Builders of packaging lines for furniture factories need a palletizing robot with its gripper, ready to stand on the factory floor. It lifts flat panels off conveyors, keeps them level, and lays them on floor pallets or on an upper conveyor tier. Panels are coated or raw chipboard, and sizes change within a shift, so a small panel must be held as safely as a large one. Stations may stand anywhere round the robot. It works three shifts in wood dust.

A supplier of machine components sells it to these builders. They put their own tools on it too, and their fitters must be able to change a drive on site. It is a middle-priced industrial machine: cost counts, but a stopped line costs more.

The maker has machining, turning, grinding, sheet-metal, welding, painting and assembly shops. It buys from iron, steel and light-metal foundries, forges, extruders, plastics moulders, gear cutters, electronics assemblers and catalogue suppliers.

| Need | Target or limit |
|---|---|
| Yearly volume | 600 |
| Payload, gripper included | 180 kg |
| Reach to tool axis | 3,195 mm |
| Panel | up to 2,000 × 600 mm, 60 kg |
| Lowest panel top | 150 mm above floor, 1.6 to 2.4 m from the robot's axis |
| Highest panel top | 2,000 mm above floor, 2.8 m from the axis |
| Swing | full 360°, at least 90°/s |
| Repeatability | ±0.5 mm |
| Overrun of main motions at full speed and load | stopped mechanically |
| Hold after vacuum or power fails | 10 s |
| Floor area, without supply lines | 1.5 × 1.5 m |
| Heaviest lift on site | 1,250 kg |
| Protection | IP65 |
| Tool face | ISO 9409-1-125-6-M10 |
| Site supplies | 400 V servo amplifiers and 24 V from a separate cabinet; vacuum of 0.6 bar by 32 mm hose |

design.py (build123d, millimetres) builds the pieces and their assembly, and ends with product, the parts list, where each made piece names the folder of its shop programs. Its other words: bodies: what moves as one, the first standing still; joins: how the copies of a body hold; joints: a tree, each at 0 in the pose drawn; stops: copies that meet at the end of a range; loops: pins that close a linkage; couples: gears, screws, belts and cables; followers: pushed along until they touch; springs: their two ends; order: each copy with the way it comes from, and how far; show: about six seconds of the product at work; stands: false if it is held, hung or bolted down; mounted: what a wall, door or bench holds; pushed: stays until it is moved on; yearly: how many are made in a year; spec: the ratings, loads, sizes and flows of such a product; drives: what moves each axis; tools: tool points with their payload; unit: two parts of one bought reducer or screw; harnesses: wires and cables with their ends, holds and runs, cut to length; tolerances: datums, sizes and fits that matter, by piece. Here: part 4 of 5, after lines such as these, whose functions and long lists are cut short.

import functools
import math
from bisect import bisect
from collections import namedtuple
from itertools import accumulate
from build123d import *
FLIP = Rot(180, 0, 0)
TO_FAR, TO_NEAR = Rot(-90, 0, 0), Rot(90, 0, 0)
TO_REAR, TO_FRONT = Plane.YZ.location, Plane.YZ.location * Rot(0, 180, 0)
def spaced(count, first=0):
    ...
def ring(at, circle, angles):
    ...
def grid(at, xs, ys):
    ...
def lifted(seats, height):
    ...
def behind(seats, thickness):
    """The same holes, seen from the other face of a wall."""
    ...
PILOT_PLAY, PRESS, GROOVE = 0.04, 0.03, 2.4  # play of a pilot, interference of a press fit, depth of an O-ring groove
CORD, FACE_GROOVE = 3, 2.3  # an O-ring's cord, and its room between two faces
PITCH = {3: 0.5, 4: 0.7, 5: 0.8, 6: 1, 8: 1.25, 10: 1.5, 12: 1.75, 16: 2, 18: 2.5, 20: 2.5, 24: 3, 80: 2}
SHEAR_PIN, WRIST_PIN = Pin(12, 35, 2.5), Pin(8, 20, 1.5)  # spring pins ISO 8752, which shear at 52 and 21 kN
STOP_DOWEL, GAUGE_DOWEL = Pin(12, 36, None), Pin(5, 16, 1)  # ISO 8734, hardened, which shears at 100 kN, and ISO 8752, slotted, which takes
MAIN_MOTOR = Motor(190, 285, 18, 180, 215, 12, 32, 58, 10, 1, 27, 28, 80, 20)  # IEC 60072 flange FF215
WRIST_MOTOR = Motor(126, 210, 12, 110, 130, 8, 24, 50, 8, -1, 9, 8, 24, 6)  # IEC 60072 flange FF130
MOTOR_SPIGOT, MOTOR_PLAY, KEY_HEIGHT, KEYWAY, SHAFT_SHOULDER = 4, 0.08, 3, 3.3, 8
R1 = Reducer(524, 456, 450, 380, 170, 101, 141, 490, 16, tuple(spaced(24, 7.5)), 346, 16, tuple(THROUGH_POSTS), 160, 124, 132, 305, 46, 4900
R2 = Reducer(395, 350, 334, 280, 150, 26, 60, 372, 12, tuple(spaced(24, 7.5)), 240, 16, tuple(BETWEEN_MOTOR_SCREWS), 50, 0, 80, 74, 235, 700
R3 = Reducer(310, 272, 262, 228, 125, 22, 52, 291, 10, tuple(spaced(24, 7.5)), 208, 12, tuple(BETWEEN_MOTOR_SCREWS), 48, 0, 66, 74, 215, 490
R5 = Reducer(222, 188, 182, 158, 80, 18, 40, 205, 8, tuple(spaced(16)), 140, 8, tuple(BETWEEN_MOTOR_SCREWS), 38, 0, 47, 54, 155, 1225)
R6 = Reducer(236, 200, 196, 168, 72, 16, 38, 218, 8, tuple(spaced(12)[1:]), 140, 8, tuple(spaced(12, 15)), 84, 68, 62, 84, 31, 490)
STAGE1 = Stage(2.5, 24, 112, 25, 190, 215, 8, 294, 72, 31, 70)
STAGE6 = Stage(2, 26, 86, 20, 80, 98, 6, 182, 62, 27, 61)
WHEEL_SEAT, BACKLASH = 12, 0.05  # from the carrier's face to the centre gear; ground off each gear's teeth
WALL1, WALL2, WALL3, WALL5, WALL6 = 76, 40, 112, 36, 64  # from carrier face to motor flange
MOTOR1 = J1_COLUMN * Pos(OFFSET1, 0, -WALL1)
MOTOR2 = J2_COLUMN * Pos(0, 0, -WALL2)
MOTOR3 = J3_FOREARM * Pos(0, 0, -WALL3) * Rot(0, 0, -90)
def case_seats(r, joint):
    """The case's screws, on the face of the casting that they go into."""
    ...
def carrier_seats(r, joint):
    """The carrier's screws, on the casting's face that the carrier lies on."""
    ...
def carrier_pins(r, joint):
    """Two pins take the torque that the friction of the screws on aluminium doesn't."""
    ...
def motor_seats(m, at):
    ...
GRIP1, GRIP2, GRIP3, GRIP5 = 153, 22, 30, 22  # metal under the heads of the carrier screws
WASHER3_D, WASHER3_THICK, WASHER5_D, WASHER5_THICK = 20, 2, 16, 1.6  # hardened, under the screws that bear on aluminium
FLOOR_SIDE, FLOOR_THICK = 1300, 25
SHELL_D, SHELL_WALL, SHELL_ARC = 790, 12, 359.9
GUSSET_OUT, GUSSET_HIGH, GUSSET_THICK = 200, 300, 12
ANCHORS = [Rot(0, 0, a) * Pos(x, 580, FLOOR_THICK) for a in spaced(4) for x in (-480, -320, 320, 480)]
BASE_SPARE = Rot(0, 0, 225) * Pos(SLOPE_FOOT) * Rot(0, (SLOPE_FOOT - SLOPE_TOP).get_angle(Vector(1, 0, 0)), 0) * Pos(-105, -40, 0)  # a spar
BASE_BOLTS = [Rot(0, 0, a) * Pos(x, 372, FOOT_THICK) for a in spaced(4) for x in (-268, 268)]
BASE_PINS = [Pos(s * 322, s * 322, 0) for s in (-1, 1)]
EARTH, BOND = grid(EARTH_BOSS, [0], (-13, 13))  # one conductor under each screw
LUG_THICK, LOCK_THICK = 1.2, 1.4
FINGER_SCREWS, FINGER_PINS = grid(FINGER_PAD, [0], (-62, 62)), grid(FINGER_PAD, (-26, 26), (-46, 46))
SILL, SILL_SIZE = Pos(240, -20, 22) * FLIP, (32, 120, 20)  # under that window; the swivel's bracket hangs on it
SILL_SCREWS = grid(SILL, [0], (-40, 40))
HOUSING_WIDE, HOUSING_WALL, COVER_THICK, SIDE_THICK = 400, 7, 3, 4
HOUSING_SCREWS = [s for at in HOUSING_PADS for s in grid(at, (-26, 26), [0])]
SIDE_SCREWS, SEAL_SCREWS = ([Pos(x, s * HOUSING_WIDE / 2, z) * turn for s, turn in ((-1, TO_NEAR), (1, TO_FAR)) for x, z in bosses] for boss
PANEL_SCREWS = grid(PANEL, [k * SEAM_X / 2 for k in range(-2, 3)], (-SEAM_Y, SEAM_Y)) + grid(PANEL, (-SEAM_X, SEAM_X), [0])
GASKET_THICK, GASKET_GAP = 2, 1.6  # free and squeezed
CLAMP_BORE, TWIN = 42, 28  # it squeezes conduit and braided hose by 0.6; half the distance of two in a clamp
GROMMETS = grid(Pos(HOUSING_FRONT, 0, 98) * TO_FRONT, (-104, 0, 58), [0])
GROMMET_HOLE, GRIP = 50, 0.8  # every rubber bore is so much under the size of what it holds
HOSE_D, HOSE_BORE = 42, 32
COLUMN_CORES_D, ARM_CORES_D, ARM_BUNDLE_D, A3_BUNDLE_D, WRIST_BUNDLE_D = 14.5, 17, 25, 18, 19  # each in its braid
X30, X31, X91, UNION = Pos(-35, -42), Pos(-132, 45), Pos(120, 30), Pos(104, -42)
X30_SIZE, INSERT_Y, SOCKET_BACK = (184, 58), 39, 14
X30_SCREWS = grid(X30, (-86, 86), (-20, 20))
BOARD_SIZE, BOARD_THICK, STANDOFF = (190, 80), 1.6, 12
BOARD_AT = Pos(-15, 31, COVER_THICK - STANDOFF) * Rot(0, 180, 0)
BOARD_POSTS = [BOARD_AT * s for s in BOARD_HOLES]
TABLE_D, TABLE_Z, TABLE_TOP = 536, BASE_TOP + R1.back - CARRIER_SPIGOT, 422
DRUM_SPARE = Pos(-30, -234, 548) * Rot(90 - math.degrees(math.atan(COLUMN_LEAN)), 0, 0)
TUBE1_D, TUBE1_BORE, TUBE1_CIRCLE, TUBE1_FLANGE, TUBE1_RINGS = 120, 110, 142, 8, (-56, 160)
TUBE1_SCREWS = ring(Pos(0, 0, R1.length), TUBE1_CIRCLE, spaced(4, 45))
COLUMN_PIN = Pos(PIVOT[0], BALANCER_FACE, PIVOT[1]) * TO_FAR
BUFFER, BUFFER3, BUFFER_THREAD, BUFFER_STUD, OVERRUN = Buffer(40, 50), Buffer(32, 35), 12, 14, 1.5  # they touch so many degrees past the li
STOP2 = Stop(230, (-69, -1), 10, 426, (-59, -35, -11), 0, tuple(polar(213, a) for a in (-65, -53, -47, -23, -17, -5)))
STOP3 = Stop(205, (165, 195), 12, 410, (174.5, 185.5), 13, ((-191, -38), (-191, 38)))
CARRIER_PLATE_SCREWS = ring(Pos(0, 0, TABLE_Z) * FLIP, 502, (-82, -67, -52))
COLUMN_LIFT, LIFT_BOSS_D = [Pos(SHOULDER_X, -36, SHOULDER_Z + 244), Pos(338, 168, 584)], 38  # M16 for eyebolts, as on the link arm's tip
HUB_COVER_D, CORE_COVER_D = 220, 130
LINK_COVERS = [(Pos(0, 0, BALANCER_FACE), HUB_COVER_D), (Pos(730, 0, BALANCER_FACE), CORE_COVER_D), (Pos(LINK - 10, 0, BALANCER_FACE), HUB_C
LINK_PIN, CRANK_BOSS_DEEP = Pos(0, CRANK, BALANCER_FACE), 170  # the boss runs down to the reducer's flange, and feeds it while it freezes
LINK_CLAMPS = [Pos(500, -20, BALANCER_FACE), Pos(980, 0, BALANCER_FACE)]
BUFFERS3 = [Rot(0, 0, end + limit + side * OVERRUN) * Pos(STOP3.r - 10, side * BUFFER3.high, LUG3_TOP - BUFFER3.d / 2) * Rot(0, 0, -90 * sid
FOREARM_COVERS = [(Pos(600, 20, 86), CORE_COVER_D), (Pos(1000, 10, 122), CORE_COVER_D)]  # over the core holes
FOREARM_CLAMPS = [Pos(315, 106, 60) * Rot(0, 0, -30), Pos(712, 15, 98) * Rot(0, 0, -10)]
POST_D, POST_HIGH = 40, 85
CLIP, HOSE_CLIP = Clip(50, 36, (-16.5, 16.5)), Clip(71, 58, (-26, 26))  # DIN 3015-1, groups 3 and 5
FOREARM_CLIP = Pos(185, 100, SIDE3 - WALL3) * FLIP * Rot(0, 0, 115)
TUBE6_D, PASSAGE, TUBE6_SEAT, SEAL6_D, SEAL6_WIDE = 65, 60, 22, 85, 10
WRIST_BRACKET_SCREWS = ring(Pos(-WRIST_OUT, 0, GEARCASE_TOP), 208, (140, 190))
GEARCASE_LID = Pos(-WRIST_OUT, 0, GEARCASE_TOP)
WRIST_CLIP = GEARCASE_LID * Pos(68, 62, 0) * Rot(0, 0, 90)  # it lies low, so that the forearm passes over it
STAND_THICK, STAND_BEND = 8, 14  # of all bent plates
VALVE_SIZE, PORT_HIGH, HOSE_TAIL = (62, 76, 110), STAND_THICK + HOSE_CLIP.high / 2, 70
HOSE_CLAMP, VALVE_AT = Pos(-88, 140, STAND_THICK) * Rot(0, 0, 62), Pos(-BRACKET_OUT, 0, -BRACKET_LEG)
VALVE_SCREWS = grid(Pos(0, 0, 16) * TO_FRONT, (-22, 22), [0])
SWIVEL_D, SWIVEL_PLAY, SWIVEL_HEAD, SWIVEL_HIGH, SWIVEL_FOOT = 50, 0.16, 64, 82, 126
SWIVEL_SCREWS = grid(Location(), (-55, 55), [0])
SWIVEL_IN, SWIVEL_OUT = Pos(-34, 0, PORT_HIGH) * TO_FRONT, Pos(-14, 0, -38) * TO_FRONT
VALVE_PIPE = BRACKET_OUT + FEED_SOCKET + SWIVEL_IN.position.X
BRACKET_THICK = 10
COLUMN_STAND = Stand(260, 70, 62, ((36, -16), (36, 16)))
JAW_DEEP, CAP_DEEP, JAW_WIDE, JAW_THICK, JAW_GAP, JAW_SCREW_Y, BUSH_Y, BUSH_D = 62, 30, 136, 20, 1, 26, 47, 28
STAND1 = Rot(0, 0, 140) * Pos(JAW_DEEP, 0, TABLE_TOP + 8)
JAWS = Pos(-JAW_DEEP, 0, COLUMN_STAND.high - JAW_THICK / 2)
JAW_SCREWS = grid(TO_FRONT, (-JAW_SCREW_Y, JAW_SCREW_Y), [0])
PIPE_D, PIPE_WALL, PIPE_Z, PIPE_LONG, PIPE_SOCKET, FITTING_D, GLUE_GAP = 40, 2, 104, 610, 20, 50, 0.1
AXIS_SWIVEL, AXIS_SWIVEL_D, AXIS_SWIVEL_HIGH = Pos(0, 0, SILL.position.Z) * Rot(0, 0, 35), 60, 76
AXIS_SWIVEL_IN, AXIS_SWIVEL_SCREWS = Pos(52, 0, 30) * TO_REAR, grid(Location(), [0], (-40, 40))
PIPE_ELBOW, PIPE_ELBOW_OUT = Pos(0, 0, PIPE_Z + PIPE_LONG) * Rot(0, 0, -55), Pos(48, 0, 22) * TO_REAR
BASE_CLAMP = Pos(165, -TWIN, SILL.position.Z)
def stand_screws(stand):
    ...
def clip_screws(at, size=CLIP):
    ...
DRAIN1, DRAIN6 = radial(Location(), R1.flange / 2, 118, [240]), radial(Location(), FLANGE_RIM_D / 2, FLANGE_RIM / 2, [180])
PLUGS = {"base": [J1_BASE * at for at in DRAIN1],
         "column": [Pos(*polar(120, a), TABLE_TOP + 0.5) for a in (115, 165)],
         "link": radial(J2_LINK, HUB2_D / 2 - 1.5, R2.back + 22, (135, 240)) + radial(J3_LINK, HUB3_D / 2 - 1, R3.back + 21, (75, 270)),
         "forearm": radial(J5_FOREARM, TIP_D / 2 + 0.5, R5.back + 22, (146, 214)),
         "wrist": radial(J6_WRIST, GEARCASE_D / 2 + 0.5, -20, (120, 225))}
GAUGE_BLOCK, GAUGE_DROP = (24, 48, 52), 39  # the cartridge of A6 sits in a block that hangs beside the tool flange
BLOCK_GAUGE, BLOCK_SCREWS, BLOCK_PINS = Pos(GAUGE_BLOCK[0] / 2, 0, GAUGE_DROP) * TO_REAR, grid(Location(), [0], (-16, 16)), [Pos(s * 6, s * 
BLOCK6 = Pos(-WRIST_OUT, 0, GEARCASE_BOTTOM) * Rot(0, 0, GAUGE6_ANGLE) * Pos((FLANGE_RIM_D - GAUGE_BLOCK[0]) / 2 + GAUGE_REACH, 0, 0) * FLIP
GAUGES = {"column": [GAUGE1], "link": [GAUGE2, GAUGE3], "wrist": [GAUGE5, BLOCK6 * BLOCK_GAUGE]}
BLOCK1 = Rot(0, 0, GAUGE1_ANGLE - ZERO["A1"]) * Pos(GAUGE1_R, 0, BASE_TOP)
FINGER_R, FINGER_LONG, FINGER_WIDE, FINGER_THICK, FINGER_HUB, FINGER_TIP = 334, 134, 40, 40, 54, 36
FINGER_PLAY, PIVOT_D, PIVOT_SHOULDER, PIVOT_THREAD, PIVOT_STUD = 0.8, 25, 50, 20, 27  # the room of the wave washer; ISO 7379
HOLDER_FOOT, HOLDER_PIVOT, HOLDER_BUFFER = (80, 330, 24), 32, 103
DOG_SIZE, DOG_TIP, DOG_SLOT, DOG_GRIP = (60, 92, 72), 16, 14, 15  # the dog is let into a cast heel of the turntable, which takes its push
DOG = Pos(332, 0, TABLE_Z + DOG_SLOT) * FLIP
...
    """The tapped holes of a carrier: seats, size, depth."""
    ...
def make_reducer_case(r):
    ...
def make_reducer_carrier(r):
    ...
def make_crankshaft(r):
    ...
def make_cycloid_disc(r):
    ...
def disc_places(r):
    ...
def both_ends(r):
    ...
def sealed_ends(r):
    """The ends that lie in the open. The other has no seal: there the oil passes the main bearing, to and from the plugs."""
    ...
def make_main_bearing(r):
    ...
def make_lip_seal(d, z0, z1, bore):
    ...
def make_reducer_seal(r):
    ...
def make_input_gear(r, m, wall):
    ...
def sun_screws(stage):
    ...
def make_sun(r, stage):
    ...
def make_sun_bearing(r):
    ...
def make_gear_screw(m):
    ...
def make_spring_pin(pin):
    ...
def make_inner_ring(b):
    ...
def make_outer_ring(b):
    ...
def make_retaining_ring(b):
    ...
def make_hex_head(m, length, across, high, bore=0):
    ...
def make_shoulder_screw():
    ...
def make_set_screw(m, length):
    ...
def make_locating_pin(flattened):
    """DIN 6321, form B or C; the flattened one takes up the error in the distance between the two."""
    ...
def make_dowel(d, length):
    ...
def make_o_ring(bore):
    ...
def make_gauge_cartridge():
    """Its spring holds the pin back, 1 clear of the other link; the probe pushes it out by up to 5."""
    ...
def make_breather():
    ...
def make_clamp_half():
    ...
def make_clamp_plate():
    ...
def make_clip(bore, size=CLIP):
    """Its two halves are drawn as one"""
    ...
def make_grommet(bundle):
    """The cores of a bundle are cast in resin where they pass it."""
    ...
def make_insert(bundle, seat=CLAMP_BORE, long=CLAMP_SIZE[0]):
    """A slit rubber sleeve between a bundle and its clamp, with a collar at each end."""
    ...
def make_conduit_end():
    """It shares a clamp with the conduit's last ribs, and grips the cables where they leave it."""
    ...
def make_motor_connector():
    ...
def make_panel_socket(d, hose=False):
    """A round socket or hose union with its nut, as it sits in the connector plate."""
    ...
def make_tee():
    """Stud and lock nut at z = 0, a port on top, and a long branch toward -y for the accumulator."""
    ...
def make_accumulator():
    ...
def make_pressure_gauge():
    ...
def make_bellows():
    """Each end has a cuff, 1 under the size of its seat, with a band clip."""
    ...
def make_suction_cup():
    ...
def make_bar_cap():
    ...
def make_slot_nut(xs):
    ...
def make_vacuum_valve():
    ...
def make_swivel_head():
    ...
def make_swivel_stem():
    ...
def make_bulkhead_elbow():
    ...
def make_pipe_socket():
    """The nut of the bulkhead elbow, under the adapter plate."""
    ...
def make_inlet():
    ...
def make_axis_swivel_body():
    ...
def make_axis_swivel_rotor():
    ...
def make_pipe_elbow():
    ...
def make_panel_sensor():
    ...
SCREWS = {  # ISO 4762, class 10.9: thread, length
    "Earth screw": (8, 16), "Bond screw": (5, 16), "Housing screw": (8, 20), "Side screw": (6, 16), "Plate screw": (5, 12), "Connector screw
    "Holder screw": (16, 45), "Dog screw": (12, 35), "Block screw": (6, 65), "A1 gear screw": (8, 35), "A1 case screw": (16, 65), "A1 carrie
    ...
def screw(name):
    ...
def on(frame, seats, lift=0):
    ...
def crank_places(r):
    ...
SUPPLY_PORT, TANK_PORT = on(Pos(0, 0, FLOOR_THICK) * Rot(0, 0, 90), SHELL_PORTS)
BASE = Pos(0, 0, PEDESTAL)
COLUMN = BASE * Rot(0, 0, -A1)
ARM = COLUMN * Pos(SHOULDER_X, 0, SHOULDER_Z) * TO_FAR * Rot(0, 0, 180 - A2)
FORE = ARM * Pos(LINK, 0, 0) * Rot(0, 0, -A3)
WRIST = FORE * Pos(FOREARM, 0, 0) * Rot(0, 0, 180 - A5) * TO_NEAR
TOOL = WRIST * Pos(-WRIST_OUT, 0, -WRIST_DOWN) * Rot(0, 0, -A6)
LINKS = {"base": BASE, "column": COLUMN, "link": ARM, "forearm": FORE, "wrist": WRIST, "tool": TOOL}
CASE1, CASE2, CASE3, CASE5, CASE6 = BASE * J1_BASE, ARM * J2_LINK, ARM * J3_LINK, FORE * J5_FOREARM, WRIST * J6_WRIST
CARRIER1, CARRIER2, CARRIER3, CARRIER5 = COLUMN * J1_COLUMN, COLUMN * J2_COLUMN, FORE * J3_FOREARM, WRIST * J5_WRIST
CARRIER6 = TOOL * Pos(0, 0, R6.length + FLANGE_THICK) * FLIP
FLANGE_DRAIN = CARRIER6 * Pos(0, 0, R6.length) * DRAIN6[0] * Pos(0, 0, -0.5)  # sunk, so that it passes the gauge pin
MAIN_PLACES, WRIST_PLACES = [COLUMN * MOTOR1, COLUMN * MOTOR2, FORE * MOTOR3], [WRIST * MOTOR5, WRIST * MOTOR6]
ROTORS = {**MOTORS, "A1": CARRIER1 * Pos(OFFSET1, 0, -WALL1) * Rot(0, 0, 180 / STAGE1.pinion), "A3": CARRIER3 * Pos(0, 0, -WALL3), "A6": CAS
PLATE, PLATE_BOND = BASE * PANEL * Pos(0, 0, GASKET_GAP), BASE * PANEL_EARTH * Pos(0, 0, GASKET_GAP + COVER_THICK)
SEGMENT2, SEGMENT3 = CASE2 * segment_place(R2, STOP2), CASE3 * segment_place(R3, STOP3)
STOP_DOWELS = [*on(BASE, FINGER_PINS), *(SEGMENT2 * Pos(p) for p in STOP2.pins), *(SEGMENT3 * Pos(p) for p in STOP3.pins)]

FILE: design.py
BLOCKS = [BASE * BLOCK1, WRIST * BLOCK6]
BUFFERS = {"A1": on(BASE * FINGER, FINGER_BUFFERS), "A2": on(SEGMENT2, stop_buffers(STOP2)), "A3": on(FORE, BUFFERS3)}
SPARES = {"base": [BASE_SPARE], "column": [DRUM_SPARE, *on(MOTOR1, motor_eye(MAIN_MOTOR)), *on(MOTOR2, motor_eye(MAIN_MOTOR))], "forearm": on(MOTOR3, motor_eye(MAIN_MOTOR))}
COVERS = [(ARM * at, d) for at, d in LINK_COVERS] + [(FORE * at, d) for at, d in FOREARM_COVERS]
CLAMPS = [*on(COLUMN, COLUMN_CLAMPS), *on(ARM, LINK_CLAMPS), *on(FORE, FOREARM_CLAMPS[:1], POST_HIGH), FORE * FOREARM_CLAMPS[1], BASE * BASE_CLAMP]
CLAMP_HALVES = [Location(), Pos(0, 0, 2 * CLAMP_SIZE[2]) * FLIP]
CLAMP_BORES = {(k, side): at * Pos(0, side * TWIN, CLAMP_SIZE[2]) * TO_REAR for k, at in enumerate(CLAMPS) for side in (-1, 1)}
TOP_CLAMP, CLIPS = COLUMN * STAND1 * JAWS, [FORE * FOREARM_CLIP, WRIST * WRIST_CLIP]
ARM_BUSH, COLUMN_BUSH = grid(TOP_CLAMP, [0], (-BUSH_Y, BUSH_Y))
BALANCER = COLUMN * BALANCER_COLUMN
HEAD, PISTON = BALANCER * Pos(0, 0, HEAD_Z), BALANCER * Pos(0, 0, PISTON_Z)
EYE = BALANCER * Pos(0, 0, BALANCER_LONG) * Rot(0, 180, 0)
FOOT_MIDDLE, EYE_MIDDLE, TEES = BALANCER * TO_NEAR, EYE * TO_NEAR, on(HEAD, HEAD_PORTS)
PINS = [COLUMN * COLUMN_PIN, ARM * LINK_PIN]
PIN_ENDS = [at * Pos(0, 0, pin_end(b)) for at, b in zip(PINS, (FOOT_BEARING, EYE_BEARING))]
RAILS = TOOL * Pos(0, 0, -ADAPTER_SIZE[2])
BARS, MANIFOLD = RAILS * Pos(0, 0, -RAIL_HIGH), RAILS * Pos(0, MANIFOLD_Y, 0)
SWIVEL = WRIST * GEARCASE_LID
VALVE, HOSE_CLAMPS = SWIVEL * VALVE_AT, [SWIVEL * HOSE_CLAMP, TOOL * INLET_CLAMP]
INLET, SENSOR = MANIFOLD * Pos(INLET_X, 0, 0) * Rot(0, 0, INLET_TURN), RAILS * Pos(SENSOR_X, SENSOR_Y, STRIP_THICK)

if __name__ == "__main__":
    assembly = Compound(children=[
        make_floor_plate(),  # Floor plate-1
        Pos(0, 0, FLOOR_THICK) * Rot(0, 0, 90) * make_pedestal_shell(),  # Pedestal shell-1
        BASE * make_top_plate(),  # Top plate-1
        SUPPLY_PORT * make_panel_socket(HOSE_D, True),  # Supply union-1
        TANK_PORT * make_panel_socket(HOSE_D, True),  # Tank union-1
        *[Rot(0, 0, a) * Pos(SHELL_D / 2, GUSSET_THICK / 2, FLOOR_THICK) * TO_NEAR * make_gusset() for a in spaced(8, 22.5)],  # Gusset
        *[at * make_hex_head(24, FLOOR_THICK, 36, 15) for at in ANCHORS],  # Anchor bolt
        BASE * BASE_PINS[0] * make_locating_pin(False),  # Round pin-1
        BASE * BASE_PINS[1] * Rot(0, 0, 45) * make_locating_pin(True),  # Sword pin-1
        BASE * make_base(),  # Base-1
        *[at * make_sleeve(44, 0, 4, 25) for at in on(BASE, BASE_BOLTS)],  # Base washer
        *[at * make_hex_head(24, 65, 36, 15) for at in on(BASE, BASE_BOLTS, 4)],  # Base bolt
        *[at * make_sleeve(18, 0, LOCK_THICK, 8.2) for at in on(BASE, [EARTH, BOND], LUG_THICK)],  # Earth washer
        *[at * screw("Earth screw") for at in on(BASE, [EARTH, BOND], LUG_THICK + LOCK_THICK)],  # Earth screw
        BASE * make_connector_housing(),  # Connector housing-1
        *[at * screw("Housing screw") for at in on(BASE, HOUSING_SCREWS, HOUSING_WALL)],  # Housing screw
        *[BASE * Pos(0, y, 0) * TO_NEAR * make_side_cover() for y in (-HOUSING_WIDE / 2 - GASKET_GAP, HOUSING_WIDE / 2 + GASKET_GAP + SIDE_THICK)],  # Side cover
        *[BASE * Pos(0, (s * (HOUSING_WIDE + GASKET_GAP) + GASKET_THICK) / 2, 0) * TO_NEAR * make_side_gasket() for s in (-1, 1)],  # Side gasket
        PLATE * Pos(0, 0, -(GASKET_GAP + GASKET_THICK) / 2) * make_plate_gasket(),  # Plate gasket-1

        *[at * screw("Side screw") for at in on(BASE, SIDE_SCREWS, GASKET_GAP + SIDE_THICK)],  # Side screw
        *[at * screw("Seal screw") for at in on(BASE, SEAL_SCREWS, GASKET_GAP + SIDE_THICK)],  # Seal screw
        PLATE * make_connector_plate(),  # Connector plate-1
        *[at * screw("Plate screw") for at in on(BASE, PANEL_SCREWS, GASKET_GAP + COVER_THICK)],  # Plate screw
        PLATE_BOND * Pos(0, 0, LUG_THICK) * make_sleeve(12, 0, LOCK_THICK, 5.1),  # Bond washer-1
        PLATE_BOND * Pos(0, 0, LUG_THICK + LOCK_THICK) * screw("Bond screw"),  # Bond screw-1
        PLATE * X30 * Pos(0, 0, COVER_THICK) * make_motor_connector(),  # Motor connector-1
        *[at * screw("Connector screw") for at in on(PLATE, X30_SCREWS, COVER_THICK + 5)],  # Connector screw
        *[at * make_hex_head(4, 0, 7, 3.2, 4) for at in on(PLATE, behind(X30_SCREWS, 0))],  # Connector nut
        PLATE * X31 * Pos(0, 0, COVER_THICK) * make_panel_socket(20),  # Data socket-1
        PLATE * X31 * FLIP * make_hex_head(20, 0, 25, 4, 20),  # Data socket nut-1
        PLATE * X91 * Pos(0, 0, COVER_THICK) * make_panel_socket(16),  # Tool socket-1
        PLATE * X91 * FLIP * make_hex_head(16, 0, 21, 4, 16),  # Tool socket nut-1
        PLATE * UNION * Pos(0, 0, COVER_THICK) * make_panel_socket(HOSE_D, True),  # Vacuum union-1
        PLATE * UNION * FLIP * make_hex_head(HOSE_D, 0, 50, 6, HOSE_D),  # Vacuum union nut-1
        *[at * make_sleeve(4.2, 0, STANDOFF, 3) for at in on(PLATE, BOARD_POSTS, -STANDOFF)],  # Standoff
        PLATE * BOARD_AT * make_resolver_board(),  # Resolver board-1
        *[at * screw("Board screw") for at in on(PLATE, BOARD_POSTS, BOARD_THICK)],  # Board screw
        BASE * GROMMETS[0] * make_grommet(HOSE_D),  # Hose grommet-1
        BASE * GROMMETS[1] * make_grommet(ARM_CORES_D),  # Arm grommet-1
        BASE * GROMMETS[2] * make_grommet(COLUMN_CORES_D),  # Column grommet-1
        BASE * Pos(0, 0, SILL.position.Z - BRACKET_THICK) * make_swivel_bracket(),  # Swivel bracket-1
        *[at * screw("Sill screw") for at in on(BASE, SILL_SCREWS, BRACKET_THICK)],  # Sill screw
        BASE * AXIS_SWIVEL * make_axis_swivel_body(),  # A1 swivel body-1
        COLUMN * AXIS_SWIVEL * make_axis_swivel_rotor(),  # A1 swivel socket-1
        *[at * screw("Swivel screw") for at in on(BASE * AXIS_SWIVEL, AXIS_SWIVEL_SCREWS, 6)],  # Swivel screw
        *[at * make_spring_pin(SHEAR_PIN) for at in carrier_pins(R3, CARRIER3)],  # Shear pin
        *[at * make_dowel(*STOP_DOWEL[:2]) for at in lifted(STOP_DOWELS, -STOP_DOWEL.length / 2)],  # Stop dowel
        BASE * HOLDER * make_finger_holder(),  # Finger holder-1
        *[at * screw("Holder screw") for at in on(BASE, FINGER_SCREWS, HOLDER_FOOT[2])],  # Holder screw
        BASE * FINGER * make_stop_finger(),  # Stop finger-1
        BASE * FINGER * Pos(0, 0, FINGER_THICK) * make_sleeve(35, 0, FINGER_PLAY, PIVOT_D + 0.4),  # Wave washer-1
        BASE * FINGER * Pos(0, 0, FINGER_THICK + FINGER_PLAY - PIVOT_SHOULDER) * make_shoulder_screw(),  # Finger pivot-1
        CASE1 * make_reducer_case(R1),  # A1 reducer case-1
        CARRIER1 * make_reducer_carrier(R1),  # A1 carrier-1
        *[at * make_main_bearing(R1) for at in on(CASE1, both_ends(R1))],  # A1 main bearing
        *[at * make_reducer_seal(R1) for at in on(CASE1, sealed_ends(R1))],  # A1 oil seal
        *[at * make_cycloid_disc(R1) for at in on(CARRIER1, disc_places(R1))],  # A1 cycloid disc
        *[at * make_crankshaft(R1) for at in on(CARRIER1, crank_places(R1))],  # A1 crankshaft
        CASE1 * Pos(0, 0, pilot_ring_z(R1)) * make_o_ring(R1.pilot - 5),  # A1 pilot ring-1
        CARRIER1 * Pos(0, 0, -FACE_GROOVE / 2) * make_o_ring(R1.face_ring),  # A1 face ring-1
        CARRIER1 * make_sun(R1, STAGE1),  # A1 input gear-1
        CARRIER1 * make_sun_bearing(R1),  # A1 input bearing-1
        CARRIER1 * Pos(0, 0, -WHEEL_SEAT) * FLIP * make_centre_gear(STAGE1),  # A1 centre gear-1
        *[at * screw("A1 gear screw") for at in on(CARRIER1, sun_screws(STAGE1), STAGE1.width)],  # A1 gear screw
        ROTORS["A1"] * make_pinion(STAGE1, MAIN_MOTOR),  # A1 pinion-1
        *[at * screw("A1 case screw") for at in lifted(case_seats(R1, CASE1), R1.back - R1.front)],  # A1 case screw
        *[at * screw("A1 carrier screw") for at in lifted(carrier_seats(R1, CARRIER1), GRIP1)],  # A1 carrier screw
        CASE2 * make_reducer_case(R2),  # A2 reducer case-1
        CARRIER2 * make_reducer_carrier(R2),  # A2 carrier-1
        *[at * make_main_bearing(R2) for at in on(CASE2, both_ends(R2))],  # A2 main bearing
        *[at * make_reducer_seal(R2) for at in on(CASE2, sealed_ends(R2))],  # A2 oil seal
        *[at * make_cycloid_disc(R2) for at in on(CARRIER2, disc_places(R2))],  # A2 cycloid disc
        *[at * make_crankshaft(R2) for at in on(CARRIER2, crank_places(R2))],  # A2 crankshaft
        CASE2 * Pos(0, 0, pilot_ring_z(R2)) * make_o_ring(R2.pilot - 5),  # A2 pilot ring-1
        CARRIER2 * Pos(0, 0, -FACE_GROOVE / 2) * make_o_ring(R2.face_ring),  # A2 face ring-1
        CARRIER2 * make_input_gear(R2, MAIN_MOTOR, WALL2),  # A2 input gear-1
        *[at * screw("A2 case screw") for at in lifted(case_seats(R2, CASE2), R2.back - R2.front)],  # A2 case screw
        *[at * screw("A2 carrier screw") for at in behind(carrier_seats(R2, CARRIER2), GRIP2)],  # A2 carrier screw
        CASE3 * make_reducer_case(R3),  # A3 reducer case-1
        CARRIER3 * make_reducer_carrier(R3),  # A3 carrier-1
        *[at * make_main_bearing(R3) for at in on(CASE3, both_ends(R3))],  # A3 main bearing
        *[at * make_reducer_seal(R3) for at in on(CASE3, sealed_ends(R3))],  # A3 oil seal
        *[at * make_cycloid_disc(R3) for at in on(CARRIER3, disc_places(R3))],  # A3 cycloid disc
        *[at * make_crankshaft(R3) for at in on(CARRIER3, crank_places(R3))],  # A3 crankshaft
        CASE3 * Pos(0, 0, pilot_ring_z(R3)) * make_o_ring(R3.pilot - 5),  # A3 pilot ring-1
        CARRIER3 * Pos(0, 0, -FACE_GROOVE / 2) * make_o_ring(R3.face_ring),  # A3 face ring-1
        *[at * make_sleeve(WASHER3_D, 0, WASHER3_THICK, 13) for at in behind(carrier_seats(R3, CARRIER3), GRIP3)],  # A3 washer
        CARRIER3 * make_input_gear(R3, MAIN_MOTOR, WALL3),  # A3 input gear-1
        *[at * screw("A3 case screw") for at in lifted(case_seats(R3, CASE3), R3.back - R3.front)],  # A3 case screw
        *[at * screw("A3 carrier screw") for at in behind(carrier_seats(R3, CARRIER3), GRIP3 + WASHER3_THICK)],  # A3 carrier screw
        CASE5 * make_reducer_case(R5),  # A5 reducer case-1
        CARRIER5 * make_reducer_carrier(R5),  # A5 carrier-1
        *[at * make_main_bearing(R5) for at in on(CASE5, both_ends(R5))],  # A5 main bearing
        *[at * make_reducer_seal(R5) for at in on(CASE5, sealed_ends(R5))],  # A5 oil seal
        *[at * make_cycloid_disc(R5) for at in on(CARRIER5, disc_places(R5))],  # A5 cycloid disc
        *[at * make_crankshaft(R5) for at in on(CARRIER5, crank_places(R5))],  # A5 crankshaft
        CASE5 * Pos(0, 0, pilot_ring_z(R5)) * make_o_ring(R5.pilot - 5),  # A5 pilot ring-1
        CARRIER5 * Pos(0, 0, -FACE_GROOVE / 2) * make_o_ring(R5.face_ring),  # A5 face ring-1
        CARRIER5 * make_input_gear(R5, WRIST_MOTOR, WALL5),  # A5 input gear-1
        *[at * screw("A5 case screw") for at in lifted(case_seats(R5, CASE5), R5.back - R5.front)],  # A5 case screw
        *[at * make_spring_pin(WRIST_PIN) for at in carrier_pins(R5, CARRIER5)],  # Wrist pin
        *[at * make_sleeve(WASHER5_D, 0, WASHER5_THICK, 8.4) for at in behind(carrier_seats(R5, CARRIER5), GRIP5)],  # A5 washer
        *[at * screw("A5 carrier screw") for at in behind(carrier_seats(R5, CARRIER5), GRIP5 + WASHER5_THICK)],  # A5 carrier screw
        CASE6 * make_reducer_case(R6),  # A6 reducer case-1
        CARRIER6 * make_reducer_carrier(R6),  # A6 carrier-1
        *[at * make_main_bearing(R6) for at in on(CASE6, both_ends(R6))],  # A6 main bearing
        *[at * make_reducer_seal(R6) for at in on(CASE6, sealed_ends(R6))],  # A6 oil seal
        *[at * make_cycloid_disc(R6) for at in on(CARRIER6, disc_places(R6))],  # A6 cycloid disc
        *[at * make_crankshaft(R6) for at in on(CARRIER6, crank_places(R6))],  # A6 crankshaft
        CASE6 * Pos(0, 0, pilot_ring_z(R6)) * make_o_ring(R6.pilot - 5),  # A6 pilot ring-1
        CARRIER6 * Pos(0, 0, R6.length + FACE_GROOVE / 2) * make_o_ring(R6.face_ring),  # A6 face ring-1
        CASE6 * make_sun(R6, STAGE6),  # A6 input gear-1
        CARRIER6 * make_sun_bearing(R6),  # A6 input bearing-1
        CASE6 * Pos(0, 0, -WHEEL_SEAT) * FLIP * make_centre_gear(STAGE6),  # A6 centre gear-1
        *[at * screw("A6 gear screw") for at in on(CASE6, sun_screws(STAGE6), STAGE6.width)],  # A6 gear screw
        ROTORS["A6"] * make_pinion(STAGE6, WRIST_MOTOR),  # A6 pinion-1
        *[at * screw("A6 case screw") for at in lifted(case_seats(R6, CASE6), R6.back - R6.front)],  # A6 case screw
        *[at * screw("A6 carrier screw") for at in lifted(carrier_seats(R6, CARRIER6), R6.length + GRIP5)],  # A6 carrier screw
        *[at * make_motor_housing(MAIN_MOTOR) for at in MAIN_PLACES],  # Main motor
        *[at * make_o_ring(MAIN_MOTOR.pilot - 2 * CORD) for at in lifted(MAIN_PLACES, MOTOR_SPIGOT + FACE_GROOVE / 2)],  # Main motor ring
        *[ROTORS[axis] * make_rotor(MAIN_MOTOR) for axis in ("A1", "A2", "A3")],  # Main rotor
        *[at * make_gear_screw(MAIN_MOTOR.screw) for at in lifted(MAIN_PLACES, gear_web(MAIN_MOTOR))],  # Main shaft screw
        *[at * make_sleeve(*motor_inside(MAIN_MOTOR)["stator"]) for at in MAIN_PLACES],  # Main stator
        *[at * make_sleeve(*motor_inside(MAIN_MOTOR)["brake"]) for at in MAIN_PLACES],  # Main brake
        *[at * make_sleeve(*motor_inside(MAIN_MOTOR)["resolver"]) for at in MAIN_PLACES],  # Main resolver
        *[at * end * make_sleeve(*motor_inside(MAIN_MOTOR)["bearing"]) for at in MAIN_PLACES for end in motor_bearings(MAIN_MOTOR)],  # Main rotor bearing
        *[s * screw("Main motor screw") for at in MAIN_PLACES for s in lifted(motor_seats(MAIN_MOTOR, at), MAIN_MOTOR.flange)],  # Main motor screw
        *[at * make_motor_housing(WRIST_MOTOR) for at in WRIST_PLACES],  # Wrist motor
        *[at * make_o_ring(WRIST_MOTOR.pilot - 2 * CORD) for at in lifted(WRIST_PLACES, MOTOR_SPIGOT + FACE_GROOVE / 2)],  # Wrist motor ring
        *[ROTORS[axis] * make_rotor(WRIST_MOTOR) for axis in ("A5", "A6")],  # Wrist rotor
        *[at * make_gear_screw(WRIST_MOTOR.screw) for at in lifted(WRIST_PLACES, gear_web(WRIST_MOTOR))],  # Wrist shaft screw
        *[at * make_sleeve(*motor_inside(WRIST_MOTOR)["stator"]) for at in WRIST_PLACES],  # Wrist stator
        *[at * make_sleeve(*motor_inside(WRIST_MOTOR)["brake"]) for at in WRIST_PLACES],  # Wrist brake
        *[at * make_sleeve(*motor_inside(WRIST_MOTOR)["resolver"]) for at in WRIST_PLACES],  # Wrist resolver
        *[at * end * make_sleeve(*motor_inside(WRIST_MOTOR)["bearing"]) for at in WRIST_PLACES for end in motor_bearings(WRIST_MOTOR)],  # Wrist rotor bearing
        *[s * screw("Wrist motor screw") for at in WRIST_PLACES for s in lifted(motor_seats(WRIST_MOTOR, at), WRIST_MOTOR.flange)],  # Wrist motor screw
        COLUMN * make_column(),  # Column-1
        CARRIER1 * make_a1_cable_tube(),  # A1 cable tube-1
        *[at * screw("Tube screw") for at in on(CARRIER1, TUBE1_SCREWS, TUBE1_FLANGE)],  # Tube screw
        CARRIER1 * Pos(0, 0, TUBE1_RINGS[0]) * make_o_ring(TUBE1_D - 5),  # Upper tube ring-1
        CARRIER1 * Pos(0, 0, TUBE1_RINGS[1]) * make_o_ring(R1.hollow - 5),  # Lower tube ring-1
        COLUMN * Pos(0, 0, TABLE_Z - BRACKET_THICK) * make_conduit_carrier(),  # Conduit carrier-1
        *[at * screw("Conduit carrier screw") for at in on(COLUMN, CARRIER_PLATE_SCREWS, BRACKET_THICK)],  # Conduit carrier screw
        COLUMN * DOG * make_stop_dog(),  # Stop dog-1
        *[at * screw("Dog screw") for at in on(COLUMN * DOG, DOG_SCREWS, DOG_GRIP)],  # Dog screw
        BLOCKS[0] * make_notch_block(),  # Notch block-1
        BLOCKS[1] * make_gauge_block(),  # Gauge block-1
        *[at * s * make_spring_pin(GAUGE_DOWEL) for at in BLOCKS for s in BLOCK_PINS],  # Gauge dowel
        *[s * screw("Block screw") for at in BLOCKS for s in on(at, BLOCK_SCREWS, GAUGE_BLOCK[2])],  # Block screw
        COLUMN * Pos(0, 0, TABLE_TOP) * make_tube_liner(),  # Tube liner-1
        COLUMN * Pos(0, 0, PIPE_Z) * make_standpipe(),  # Standpipe-1
        COLUMN * PIPE_ELBOW * make_pipe_elbow(),  # Pipe elbow-1
        COLUMN * STAND1 * make_stand(COLUMN_STAND),  # Column stand-1
        *[at * screw("Stand screw") for at in on(COLUMN * STAND1, stand_screws(COLUMN_STAND), STAND_THICK)],  # Stand screw
        TOP_CLAMP * make_jaw(JAW_DEEP),  # Pipe saddle-1
        TOP_CLAMP * Rot(0, 0, 180) * make_jaw(CAP_DEEP),  # Saddle cap-1
        *[at * screw("Jaw screw") for at in on(TOP_CLAMP, JAW_SCREWS, CAP_DEEP)],  # Jaw screw
        *[at * screw("Saddle screw") for at in on(TOP_CLAMP, behind(JAW_SCREWS, JAW_DEEP), STAND_THICK)],  # Saddle screw
        COLUMN_BUSH * make_insert(COLUMN_CORES_D, BUSH_D, JAW_THICK),  # Column cable bush-1
        ARM_BUSH * make_insert(ARM_CORES_D, BUSH_D, JAW_THICK),  # Arm cable bush-1
        ARM * make_link_arm(),  # Link arm-1
        SEGMENT2 * make_stop_segment(STOP2),  # A2 stop segment-1
        *[at * screw("A2 stop screw") for at in on(SEGMENT2, stop_screws(STOP2))],  # A2 stop screw
        SEGMENT3 * make_stop_segment(STOP3),  # A3 stop segment-1
        *[at * screw("A3 stop screw") for at in on(SEGMENT3, stop_screws(STOP3))],  # A3 stop screw
        *[at * make_buffer(BUFFER) for at in BUFFERS["A1"]],  # A1 buffer
        *[at * make_buffer(BUFFER) for at in BUFFERS["A2"]],  # A2 buffer
        *[at * make_buffer(BUFFER3) for at in BUFFERS["A3"]],  # A3 buffer
        FORE * make_forearm(),  # Forearm-1
        WRIST * make_swing_frame(),  # Swing frame-1
        *[at * make_cover(d) for at, d in COVERS if d == HUB_COVER_D],  # Hub cover
        *[at * make_cover(d) for at, d in COVERS if d == CORE_COVER_D],  # Core cover
        *[s * screw("Cover screw") for at, d in COVERS for s in lifted(cover_screws(at, d), COVER_THICK)],  # Cover screw
        *[at * make_hex_head(12, 10, 19, 9) for link, seats in PLUGS.items() for at in on(LINKS[link], seats)],  # Oil plug
        *[at * make_hex_head(8, 8, 13, 5) for link, seats in SPARES.items() for at in on(LINKS[link], seats)],  # Blanking plug
        *[at * make_hex_head(16, 12, 24, 10) for at in on(COLUMN, COLUMN_LIFT)],  # Lifting plug
        *[at * make_gauge_cartridge() for link, seats in GAUGES.items() for at in on(LINKS[link], seats)],  # Gauge cartridge
        FORE * FOREARM_CLAMPS[0] * make_clamp_post(),  # Clamp post-1
        *[at * half * make_clamp_half() for at in CLAMPS for half in CLAMP_HALVES],  # Clamp half
        *[at * make_clamp_plate() for at in lifted(CLAMPS, 2 * CLAMP_SIZE[2])],  # Clamp plate
        *[at * screw("Clamp screw") for at in lifted(CLAMPS[:4] + CLAMPS[5:], 2 * CLAMP_SIZE[2] + CLAMP_PLATE)],  # Clamp screw
        *[at * screw("Post screw") for at in lifted(CLAMPS[4:5], 2 * CLAMP_SIZE[2] + CLAMP_PLATE)],  # Post screw
        CLAMP_BORES[6, -1] * make_insert(COLUMN_CORES_D),  # Column cable insert-1
        CLAMP_BORES[6, 1] * make_insert(ARM_CORES_D),  # Arm cable insert-1
        CLAMP_BORES[5, -1] * make_insert(WRIST_BUNDLE_D),  # Wrist cable insert-1
        *[at * make_conduit_end() for at in (CLAMP_BORES[0, -1] * FLIP, CLAMP_BORES[4, -1])],  # Conduit end
        CLIPS[0] * make_clip(A3_BUNDLE_D - GRIP),  # Cable clip-1
        CLIPS[1] * make_clip(WRIST_BUNDLE_D - GRIP),  # Wrist clip-1
        *[s * screw("Clip screw") for at in CLIPS for s in lifted(clip_screws(at), CLIP.high)],  # Clip screw
        SWIVEL * make_hose_bracket(),  # Hose bracket-1
        HOSE_CLAMPS[0] * make_clip(HOSE_D - GRIP, HOSE_CLIP),  # Hose clamp-1
        HOSE_CLAMPS[1] * make_clip(HOSE_D, HOSE_CLIP),  # Inlet clamp-1
        *[s * screw("Hose clamp screw") for at in HOSE_CLAMPS for s in lifted(clip_screws(at, HOSE_CLIP), HOSE_CLIP.high)],  # Hose clamp screw
        *[at * screw("Bracket screw") for at in on(WRIST, WRIST_BRACKET_SCREWS, STAND_THICK)],  # Bracket screw
        CASE6 * make_lip_seal(SEAL6_D + 0.3, -WALL6, SEAL6_WIDE - WALL6, TUBE6_D - 0.6),  # Tube seal-1
        CARRIER6 * make_a6_hose_tube(),  # A6 hose tube-1
        CARRIER6 * Pos(0, 0, R6.length) * make_tool_flange(),  # Tool flange-1
        FLANGE_DRAIN * make_set_screw(10, 8),  # Drain plug-1
        BALANCER * make_balancer_foot(),  # Balancer foot-1
        BALANCER * BREATHER * make_breather(),  # Breather-1
        BALANCER * Pos(0, 0, BARREL_Z) * make_barrel(),  # Barrel-1
        HEAD * make_balancer_head(),  # Balancer head-1
        BALANCER * Pos(0, 0, BARREL_Z + BARREL_LONG - 8) * make_o_ring(NOSE_D - 5),  # Barrel ring-1
        HEAD * Pos(0, 0, BARREL_SEAT + ROD_SEAL[1]) * FLIP * make_lip_seal(ROD_SEAL[0] + 0.4, 0, ROD_SEAL[1], ROD_D - 2 * LIP_SQUEEZE),  # Rod seal-1
        HEAD * make_sleeve(ROD_GUIDE[0] + 2 * PRESS, HEAD_LONG - ROD_GUIDE[1], HEAD_LONG + CUFF, ROD_D + 0.06),  # Rod guide-1
        *[at * make_tee() for at in TEES],  # Tee
        *[at * TEE_END * make_accumulator() for at in TEES],  # Accumulator
        TEES[0] * TEE_TOP * make_pressure_gauge(),  # Pressure gauge-1
        TEES[1] * TEE_TOP * make_hex_head(12, 10, 19, 26),  # Filling valve-1
        PISTON * make_piston(),  # Piston-1
        PISTON * make_lip_seal(CYLINDER_BORE + 2 * LIP_SQUEEZE, *PISTON_SEAL),  # Piston seal-1
        PISTON * make_sleeve(CYLINDER_BORE + 2 * LIP_SQUEEZE, *PISTON_WIPER),  # Piston wiper-1
        PISTON * Pos(0, 0, PISTON_LONG) * make_piston_rod(),  # Piston rod-1
        EYE * make_rod_eye(),  # Rod eye-1
        HEAD * Pos(0, 0, HEAD_LONG) * make_bellows(),  # Bellows-1
        FOOT_MIDDLE * make_outer_ring(FOOT_BEARING),  # Foot bearing outer-1
        FOOT_MIDDLE * make_inner_ring(FOOT_BEARING),  # Foot bearing inner-1
        FOOT_MIDDLE * Pos(0, 0, FOOT_BEARING.wide / 2) * make_retaining_ring(FOOT_BEARING),  # Foot circlip-1
        EYE_MIDDLE * make_outer_ring(EYE_BEARING),  # Eye bearing outer-1
        EYE_MIDDLE * make_inner_ring(EYE_BEARING),  # Eye bearing inner-1
        EYE_MIDDLE * Pos(0, 0, EYE_BEARING.wide / 2) * make_retaining_ring(EYE_BEARING),  # Eye circlip-1
        PINS[0] * make_balancer_pin(FOOT_BEARING),  # Column pin-1
        PINS[1] * make_balancer_pin(EYE_BEARING),  # Crank pin-1
        *[at * make_retainer() for at in PIN_ENDS],  # Retainer
        *[at * screw("Column pin screw") for at in lifted(PIN_ENDS[:1], RETAINER_THICK)],  # Column pin screw
        *[at * screw("Crank pin screw") for at in lifted(PIN_ENDS[1:], RETAINER_THICK)],  # Crank pin screw
        RAILS * make_adapter_plate(),  # Adapter plate-1
        TOOL * make_centring_ring(),  # Centring ring-1
        TOOL * RING_SCREW * Pos(0, 0, 13 - (TOOL_PILOT - SWIVEL_D + SWIVEL_PLAY) / 2) * make_set_screw(5, 12),  # Set screw-1
        TOOL * Pos(TOOL_CIRCLE / 2, 0, -14) * make_dowel(TOOL_DOWEL, 24),  # Tool pin-1
        *[at * screw("Tool screw") for at in ring(RAILS * FLIP, TOOL_CIRCLE, TOOL_ANGLES)],  # Tool screw
        *[at * make_rail() for at in grid(RAILS, [0], (-RAIL_Y, RAIL_Y))],  # Rail
        MANIFOLD * make_manifold(),  # Manifold-1
        *[at * make_slot_nut((0,)) for at in grid(RAILS, [SENSOR_X], STRIP_SCREWS_Y)],  # Strip nut
        *[at * make_slot_nut(ADAPTER_SCREWS_X) for at in grid(RAILS, [0], ADAPTER_SCREWS_Y)],  # Slot nut

        *[at * screw("Adapter screw") for at in grid(TOOL, ADAPTER_SCREWS_X, ADAPTER_SCREWS_Y)],  # Adapter screw
        *[at * make_cross_bar() for at in grid(BARS, BARS_X, [0])],  # Cross bar
        *[at * screw("Bar screw") for at in lifted(grid(RAILS, BARS_X, (RAIL_SLOT - RAIL_Y, RAIL_SLOT + RAIL_Y)), -RAIL_SINK)],  # Bar screw
        *[at * make_sleeve(SLEEVE_D + 1, -16, 10, 6) for at in grid(BARS, BARS_X, [MANIFOLD_Y])],  # Duct sleeve
        *[BARS * Pos(x, y, BAR_DUCT_Z) * Rot(0, 0, a) * TO_NEAR * make_bar_cap() for y, a in ((BAR_FROM, 0), (BAR_TO, 180)) for x in BARS_X],  # Bar cap
        *[at * make_suction_cup() for at in lifted(grid(BARS, BARS_X, CUPS_Y), -BAR)],  # Suction cup
        *[MANIFOLD * Pos(x, 0, -RAIL_HIGH / 2) * TO_REAR * make_sleeve(RAIL_DUCT + 2.4, 0, 12) for x in (-RAIL_LONG / 2, RAIL_LONG / 2 - 12)],  # Duct plug
        *[RAILS * Pos(x, 0, -RAIL_HIGH / 2) * TO_REAR * make_end_plate() for x in (-RAIL_LONG / 2 - END_THICK, RAIL_LONG / 2)],  # End plate
        *[at * end * screw("End screw") for end in lifted(rail_ends(), END_THICK) for at in grid(RAILS, [0], (-RAIL_Y, MANIFOLD_Y, RAIL_Y))],  # End screw
        VALVE * make_vacuum_valve(),  # Vacuum valve-1
        *[at * screw("Valve screw") for at in on(VALVE, VALVE_SCREWS, VALVE_SIZE[0])],  # Valve screw
        SWIVEL * SWIVEL_IN * make_feed_pipe(VALVE_PIPE),  # Valve pipe-1
        SWIVEL * make_swivel_head(),  # Swivel head-1
        TOOL * make_swivel_stem(),  # Swivel stem-1
        *[at * screw("Swivel screw") for at in on(SWIVEL, SWIVEL_SCREWS, 6)],  # Swivel screw
        TOOL * SWIVEL_OUT * make_feed_pipe(GRIPPER_PIPE),  # Gripper pipe-1
        TOOL * RISER * make_pipe_socket(),  # Pipe socket-1
        TOOL * RISER * make_bulkhead_elbow(),  # Bulkhead elbow-1
        TOOL * STAY * make_inlet_bracket(),  # Inlet bracket-1
        *[at * screw("Stay screw") for at in on(TOOL * STAY, STAY_SCREWS, STAND_THICK)],  # Stay screw
        INLET * make_inlet(),  # Inlet elbow-1
        RAILS * Pos(SENSOR_X, 0, 0) * make_sensor_strip(),  # Sensor strip-1
        *[at * screw("Strip screw") for at in lifted(grid(RAILS, [SENSOR_X], STRIP_SCREWS_Y), STRIP_THICK)],  # Strip screw
        SENSOR * make_panel_sensor(),  # Panel sensor-1
    ])


# ---------------------------------------------------------------- pieces
def spot(frame, x=0, y=0, z=0):
    return [round(v, 3) for v in (frame * Pos(x, y, z)).position]


def way(frame, x=0, y=0, z=1):
    return [round(v, 6) for v in ((frame * Pos(x, y, z)).position - frame.position).normalized()]


def each(name, count=1, first=1):
    return [f"{name}-{k}" for k in range(first, first + count)]


def threads(seats, m, depth, male=False, pitch=None):
    return [{"male": male, "d": m, "pitch": pitch or PITCH[m], "from": spot(s), "to": spot(s, z=-depth)} for s in seats]


def stud(m, length, pitch=None, at=Location()):
    return threads([at], m, length, True, pitch)


def made(material, finish, *names):
    return {name: {"folder": name.lower().replace(" ", "_"), "material": material, "finish": finish} for name in names}


def bought(name, finish, grams, material="steel", **more):
    return {"bought": name, "finish": finish, "material": material, "grams": round(grams, 1), **more}


def o_ring(bore):
    return {"bought": f"ORING {bore}x{CORD}"}


BLACK, MOTOR_BLACK = "#1d1d20 paint", "#141416 paint"


def motor_pieces(kind, m, power):
    name = f"AC servo motor 400 V {power}, {m.amps} A, {m.rated} N m, {m.peak} N m peak, to 4500 rpm, with shaft seal, 24 V brake and resolver"
    shares = {"motor": (0.2, MOTOR_BLACK), "stator": (0.42, "copper"), "rotor": (0.23, "steel"), "brake": (0.11, "blackened steel"), "resolver": (0.02, "brass"), "rotor bearing": (0.01, "steel")}
    parts = {f"{kind} {part}": bought(name, finish, 1000 * m.kg * share) for part, (share, finish) in shares.items()}
    parts[f"{kind} motor"]["threads"] = threads(motor_eye(m), 8, 12)
    parts[f"{kind} rotor"]["threads"] = threads([Pos(0, 0, m.shaft_length)], m.screw, 2.4 * m.screw)
    return {**parts, f"{kind} motor ring": o_ring(m.pilot - 2 * CORD), f"{kind} shaft screw": {"bought": f"ISO10642 M{m.screw}x{2.5 * m.screw:g}"}}


def reducer_pieces(axis, r, kilograms, stage=None):
    name = f"{'hollow ' * bool(r.hollow)}two-stage cycloidal reducer, {r.rated} N m, {r.ratio}:1, backlash under 1 arcminute, with main bearings and seals"
    looks = {"reducer case": BLACK, "carrier": "blackened steel", "main bearing": "steel", "oil seal": "brown rubber", "cycloid disc": "steel", "crankshaft": "steel", "input gear": "steel", "input bearing": "steel"}
    parts = {f"{axis} {part}": bought(name, finish, 1000 * kg, "rubber FKM" if part == "oil seal" else "steel") for (part, finish), kg in zip(looks.items(), kilograms)}
    parts[f"{axis} carrier"]["threads"] = threads(*reducer_threads(r))
    if stage:
        parts[f"{axis} input gear"]["threads"] = threads(sun_screws(stage), stage.screw, WHEEL_SEAT - 1)
        for part, teeth, kg in zip(("centre gear", "pinion"), (stage.wheel, stage.pinion), kilograms[len(looks):]):
            parts[f"{axis} {part}"] = bought(f"{part}, module {stage.module}, {teeth} teeth, case hardened to 60 HRC and ground to grade 6", "steel", 1000 * kg)
    return {**parts, f"{axis} pilot ring": o_ring(r.pilot - 5), f"{axis} face ring": o_ring(r.face_ring)}


def socket_pieces(name, sold_as, d, grams):
    return {name: bought(sold_as, "nickel", grams, "brass", threads=stud(d, SOCKET_BACK, 1.5)), f"{name} nut": bought(f"lock nut M{d} x 1.5", "nickel", d / 2, "brass", threads=threads([FLIP], d, 4, pitch=1.5))}


PIECES = {
    **made("mild steel S235", BLACK, "Floor plate", "Pedestal shell", "Top plate", "Gusset", "Side cover", "Connector plate", "Hub cover", "Core cover", "Conduit carrier", "Swivel bracket", "Column stand"),
    **made("structural steel S355", BLACK, "A2 stop segment", "A3 stop segment", "Stop finger", "Finger holder", "Retainer", "Gauge block", "Notch block"),
    **made("ductile iron", BLACK, "Base", "Column", "Link arm"),
    **made("aluminium A356", BLACK, "Forearm", "Swing frame", "Connector housing"),  # T6: the foundry quenches and ages them
    **made("aluminium 6063-T6", "aluminium", "Rail", "Manifold", "Cross bar", "Standpipe", "Valve pipe", "Gripper pipe"),
    **made("aluminium 6061-T6", "aluminium", "Adapter plate", "End plate", "Centring ring"),
    **made("aluminium 5052-H32", "aluminium", "Hose bracket", "Inlet bracket"),
    **made("rubber EPDM", "black rubber", "Side gasket", "Plate gasket"),
    **made("aluminium 6061-T6", BLACK, "Clamp post", "Sensor strip", "Pipe saddle", "Saddle cap"),
    **made("structural steel S355", "blackened steel", "A1 cable tube", "A6 hose tube"),
    **made("structural steel S355", BLACK, "Barrel"),
    **made("steel C45", BLACK, "Balancer head"),
    **made("cast steel", BLACK, "Balancer foot", "Rod eye"),
    **made("alloy steel 42CrMo4", "blackened steel", "Tool flange", "Column pin", "Crank pin"),  # from quenched and tempered bar
    **made("alloy steel 42CrMo4", BLACK, "Stop dog"),  # from quenched and tempered bar
    **made("alloy steel 42CrMo4", "chrome", "Piston rod"),
    **made("cast iron", "cast iron", "Piston"),
    **made("acetal (POM)", "black plastic", "Tube liner", "A1 buffer"),
    **made("acetal (POM)", "#e8e6dc plastic", "A2 buffer", "A3 buffer"),
    **made("FR4", "green", "Resolver board"),
    **{name: {"bought": f"ISO4762 M{m}x{length}", "finish": "zinc steel" if name.split()[0] in ("Side", "Adapter", "Clip", "Earth", "End", "Bar", "Main", "Wrist", "Valve", "Hose", "Stay") else "blackened steel"} for name, (m, length) in SCREWS.items()},
    **motor_pieces("Main", MAIN_MOTOR, "6 kW at 2000 rpm"),
    **motor_pieces("Wrist", WRIST_MOTOR, "2.5 kW at 3000 rpm"),
    **reducer_pieces("A1", R1, (38, 60, 4.2, 0.4, 16, 2, 6, 1.3, 6.4, 0.73), STAGE1),
    **reducer_pieces("A2", R2, (20, 42, 2.3, 0.2, 9, 2, 0.9)),
    **reducer_pieces("A3", R3, (9.4, 23, 0.9, 0.08, 4.7, 1, 1.4)),
    **reducer_pieces("A5", R5, (3.4, 6.9, 0.24, 0.02, 1.35, 0.28, 0.35)),
    **reducer_pieces("A6", R6, (3.8, 5.7, 0.25, 0.02, 1.3, 0.13, 1.2, 0.3, 2.8, 0.51), STAGE6),
    **socket_pieces("Data socket", "panel socket M23, 6 poles", 20, 60), **socket_pieces("Tool socket", "panel feed-through M12, 5 poles", 16, 30),
    **socket_pieces("Vacuum union", "bulkhead hose union 32 mm with non-return flap", HOSE_D, 220),
    "Supply union": bought("screw-in hose union 32 mm, M42 x 1.5, with gasket and non-return flap", "nickel", 220, "brass", threads=stud(HOSE_D, SOCKET_BACK, 1.5)),
    "Tank union": bought("screw-in hose union 32 mm, M42 x 1.5, with gasket", "nickel", 200, "brass", threads=stud(HOSE_D, SOCKET_BACK, 1.5)),
    "Anchor bolt": bought("floor anchor M24", "zinc steel", 220),  # drawn without its 210 mm in the concrete
    "Round pin": bought("locating pin DIN 6321 B 20 x 25", "steel", 70), "Sword pin": bought("locating pin DIN 6321 C 20 x 25", "steel", 45),
    "Set screw": {"bought": "ISO4026 M5x12"}, "Connector nut": {"bought": "ISO4032 M4"},
    "A3 washer": bought("hardened washer ISO 7092 12", "blackened steel", 3), "A5 washer": bought("hardened washer ISO 7089 8, 300 HV", "blackened steel", 2),
    "Earth washer": bought("toothed contact washer NF E 25-511 8", "zinc steel", 2), "Bond washer": bought("toothed contact washer NF E 25-511 5", "zinc steel", 1),
    "Shear pin": bought("spring pin ISO 8752 12 x 35", "blackened steel", 20, "spring steel"), "Wrist pin": bought("spring pin ISO 8752 8 x 20", "blackened steel", 5, "spring steel"),
    "Tool pin": {"bought": "ISO2338 10x24"}, "Gauge dowel": bought("spring pin ISO 8752 5 x 16", "blackened steel", 1.5, "spring steel"), "Stop dowel": bought("hardened dowel ISO 8734 12 x 36", "steel", 32),
    "Base washer": {"bought": "ISO7089 M24"}, "Base bolt": {"bought": "ISO4017 M24x65"},
    "Standoff": {"bought": f"STANDOFF M3x{STANDOFF}"},
    "Upper tube ring": o_ring(TUBE1_D - 5), "Lower tube ring": o_ring(R1.hollow - 5), "Barrel ring": o_ring(NOSE_D - 5),
    "Motor connector": bought("heavy-duty panel connector with gasket, two inserts and screen clamps, 690 V 40 A", "grey paint", 520, "aluminium"),
    **{f"{name} grommet": bought(f"slit sealing grommet 50 for {d:g} mm, IP65", "black rubber", 40, "rubber NBR") for name, d in (("Hose", HOSE_D), ("Arm", ARM_CORES_D), ("Column", COLUMN_CORES_D))},
    **{f"{name} cable insert": bought(f"slit clamp insert {CLAMP_BORE} for {d:g} mm", "black rubber", 55, "rubber NBR") for name, d in (("Wrist", WRIST_BUNDLE_D), ("Arm", ARM_CORES_D), ("Column", COLUMN_CORES_D))},
    **{f"{name} cable bush": bought(f"slit clamp insert {BUSH_D} for {d:g} mm", "black rubber", 16, "rubber NBR") for name, d in (("Arm", ARM_CORES_D), ("Column", COLUMN_CORES_D))},
    "Conduit end": bought(f"slit conduit end sleeve {CLAMP_BORE} for {ARM_BUNDLE_D} mm", "black rubber", 20, "rubber NBR"),
    "Wave washer": bought("wave spring washer 25 x 35", "blackened steel", 2, "spring steel", flexible=True),  # 2 high when free; drawn flat at its fitted height
    "Finger pivot": bought("shoulder screw ISO 7379 25 x M20", "blackened steel", 370, threads=stud(PIVOT_THREAD, PIVOT_STUD)),
    "Oil plug": bought("taper plug DIN 909 M12 x 1.5", "zinc steel", 28, threads=stud(12, 10, 1.5)),
    "Blanking plug": bought("hexagon blanking plug M8", "zinc steel", 8, threads=stud(8, 8)), "Lifting plug": bought("hexagon blanking plug M16", "zinc steel", 55, threads=stud(16, 12)),
    "Drain plug": bought("taper socket plug DIN 906 M10 x 1", "zinc steel", 4, threads=stud(10, 8, 1)),
    "Gauge cartridge": bought("zeroing gauge cartridge M12 x 1.5 with feeler pin and cap", "zinc steel", 100, threads=stud(12, 9, 1.5)),
    "Clamp half": bought("twin clamp jaw DIN 3015-3, 42 mm", "black plastic", 70, "PA6"),
    **{name: bought(f"{held} clamp DIN 3015-1, {HOSE_D} mm, aluminium", "aluminium", 190, "aluminium") for name, held in (("Hose clamp", "hose"), ("Inlet clamp", "pipe"))},
    "Clamp plate": bought("cover plate DIN 3015-3, group 5", "blackened steel", 75),
    **{name: bought(f"cable clamp DIN 3015-1, {d - GRIP:g} mm", "black plastic", 25, "PA6") for name, d in (("Cable clip", A3_BUNDLE_D), ("Wrist clip", WRIST_BUNDLE_D))},
    "Tube seal": bought("shaft seal 65 x 85 x 10", "black rubber", 35, "rubber FKM"),
    "Rod seal": bought("hydraulic rod seal 32 x 42 x 10", "blue rubber", 5, "TPU"),
    "Piston seal": bought("hydraulic piston seal 63 x 53 x 8", "blue rubber", 12, "TPU"),
    "Piston wiper": bought("oiled felt ring 63 x 55 x 6", "grey felt", 2, "felt"),
    "Breather": bought("breather M12 x 1.5 with water-repellent filter of 3 micron and splash cap, IP66", "black plastic", 12, "PA6", threads=stud(12, 9, 1.5)),
    "Rod guide": bought("oiled sintered bush 32 x 38 x 40", "bronze", 90, "bronze"),
    **{f"Foot bearing {part}": bought("sealed double-row roller bearing SL04 5009 PP, 45 x 75 x 40, 146 kN static", "steel", grams) for part, grams in (("outer", 450), ("inner", 250))},
    **{f"Eye bearing {part}": bought("sealed spherical roller bearing BS2-2209-2RS, 45 x 85 x 28, 98 kN static", "steel", grams) for part, grams in (("outer", 460), ("inner", 200))},
    "Foot circlip": bought("circlip DIN 472 75 x 2.5", "blackened steel", 19, "spring steel", flexible=True), "Eye circlip": bought("circlip DIN 472 85 x 3", "blackened steel", 25, "spring steel", flexible=True),
    "Tee": bought("adjustable hydraulic tee M18 x 1.5 with long branch, 400 bar", "blackened steel", 330, threads=stud(18, 11, 1.5) + threads([TEE_TOP], 12, 12, pitch=1.5) + threads([TEE_END], 18, 14, pitch=1.5)),
    "Accumulator": bought("diaphragm accumulator 0.75 l, 250 bar, nitrogen at 98 bar", BLACK, 4200, threads=stud(18, 12, 1.5)),
    "Pressure gauge": bought("pressure gauge 50 mm, 250 bar", "stainless steel", 130, threads=stud(12, 10, 1.5)),
    "Filling valve": bought("filling valve with rupture disc, M12 x 1.5", "zinc steel", 65, threads=stud(12, 10, 1.5)),
    "Bellows": bought("rod bellows 80, 75 to 310 long, with vent sieve and two band clips", "black rubber", 110, "rubber NBR"),
    "Slot nut": bought("slot nut strip 8, five threads M8", "zinc steel", 440, threads=threads(grid(Pos(0, 0, -3), ADAPTER_SCREWS_X, [0]), 8, 7.6)),
    "Strip nut": bought("slot nut 8, M8", "zinc steel", 14, threads=threads([Pos(0, 0, -3)], 8, 7.6)),
    "Duct sleeve": bought("sealing sleeve 10 x 6 x 26", "black rubber", 2, "rubber NBR"),
    "Duct plug": bought("sealing plug 18", "black rubber", 4, "rubber NBR"),
    "Bar cap": bought("profile end cap 45 x 45 with ribbed peg", "#dcdcdc plastic", 9, "TPE"),
    "Suction cup": bought("bellows suction cup 42 mm with touch valve, which shuts it while it is uncovered, stud M10", "grey plastic", 22, "aluminium", threads=stud(10, 9, at=FLIP)),  # the stud is aluminium, the cup on it rubber
    # If blower or power fail, the flap in the supply union keeps the vacuum in the pedestal's 350 litres: on raw board it falls by 0.14 bar in 10 s, while the vacuum switch stops the robot
    "Vacuum valve": bought("3/2 vacuum valve 25 mm, 24 V 8 W, open without power, with non-return valve, filter and vacuum switch", "aluminium", 900, "aluminium"),
    **{f"Swivel {part}": bought("rotary union 20 mm with slip ring, 3 x 2 A", finish, 620, "aluminium") for part, finish in (("head", BLACK), ("stem", "aluminium"))},
    **{f"A1 swivel {part}": bought("ball-bearing swivel elbow for vacuum, hose 32 mm to pipe 40 mm", "aluminium", grams, "aluminium") for part, grams in (("body", 520), ("socket", 110))},
    "Pipe elbow": bought("elbow, pipe 40 mm to hose 32 mm", BLACK, 210, "aluminium"),
    "Bulkhead elbow": bought("bulkhead hose elbow 32 mm, M26 x 1.5", "aluminium", 220, "aluminium", threads=stud(RISER_THREAD, RISER_STUD, 1.5)),
    "Pipe socket": bought("elbow, pipe 25 mm to female M26 x 1.5", "aluminium", 70, "aluminium", threads=threads([Pos(0, 0, -ADAPTER_SIZE[2])], RISER_THREAD, 10, pitch=1.5)),
    "Inlet elbow": bought("adjustable hose elbow 45 degrees, 32 mm, M20 x 1.5", "grey paint", 190, "aluminium", threads=stud(INLET_THREAD, 11, 1.5)),
    "Panel sensor": bought("diffuse light sensor M18, 24 V 0.5 W", "black plastic", 60, "brass", threads=stud(18, 50, 1)),
}
PIECES["A1 reducer case"]["threads"] = threads(DRAIN1, 12, 13, pitch=1.5)
PIECES["Piston"]["threads"] = threads([Pos(0, 0, PISTON_LONG)], ROD_THREAD, ROD_END + 3)
PIECES["Piston rod"]["threads"] = stud(ROD_THREAD, ROD_END) + stud(ROD_THREAD, ROD_END, at=Pos(0, 0, ROD_LONG) * FLIP)
PIECES["Rod eye"]["threads"] = threads([Pos(0, 0, EYE_LONG)], ROD_THREAD, ROD_END + 5)
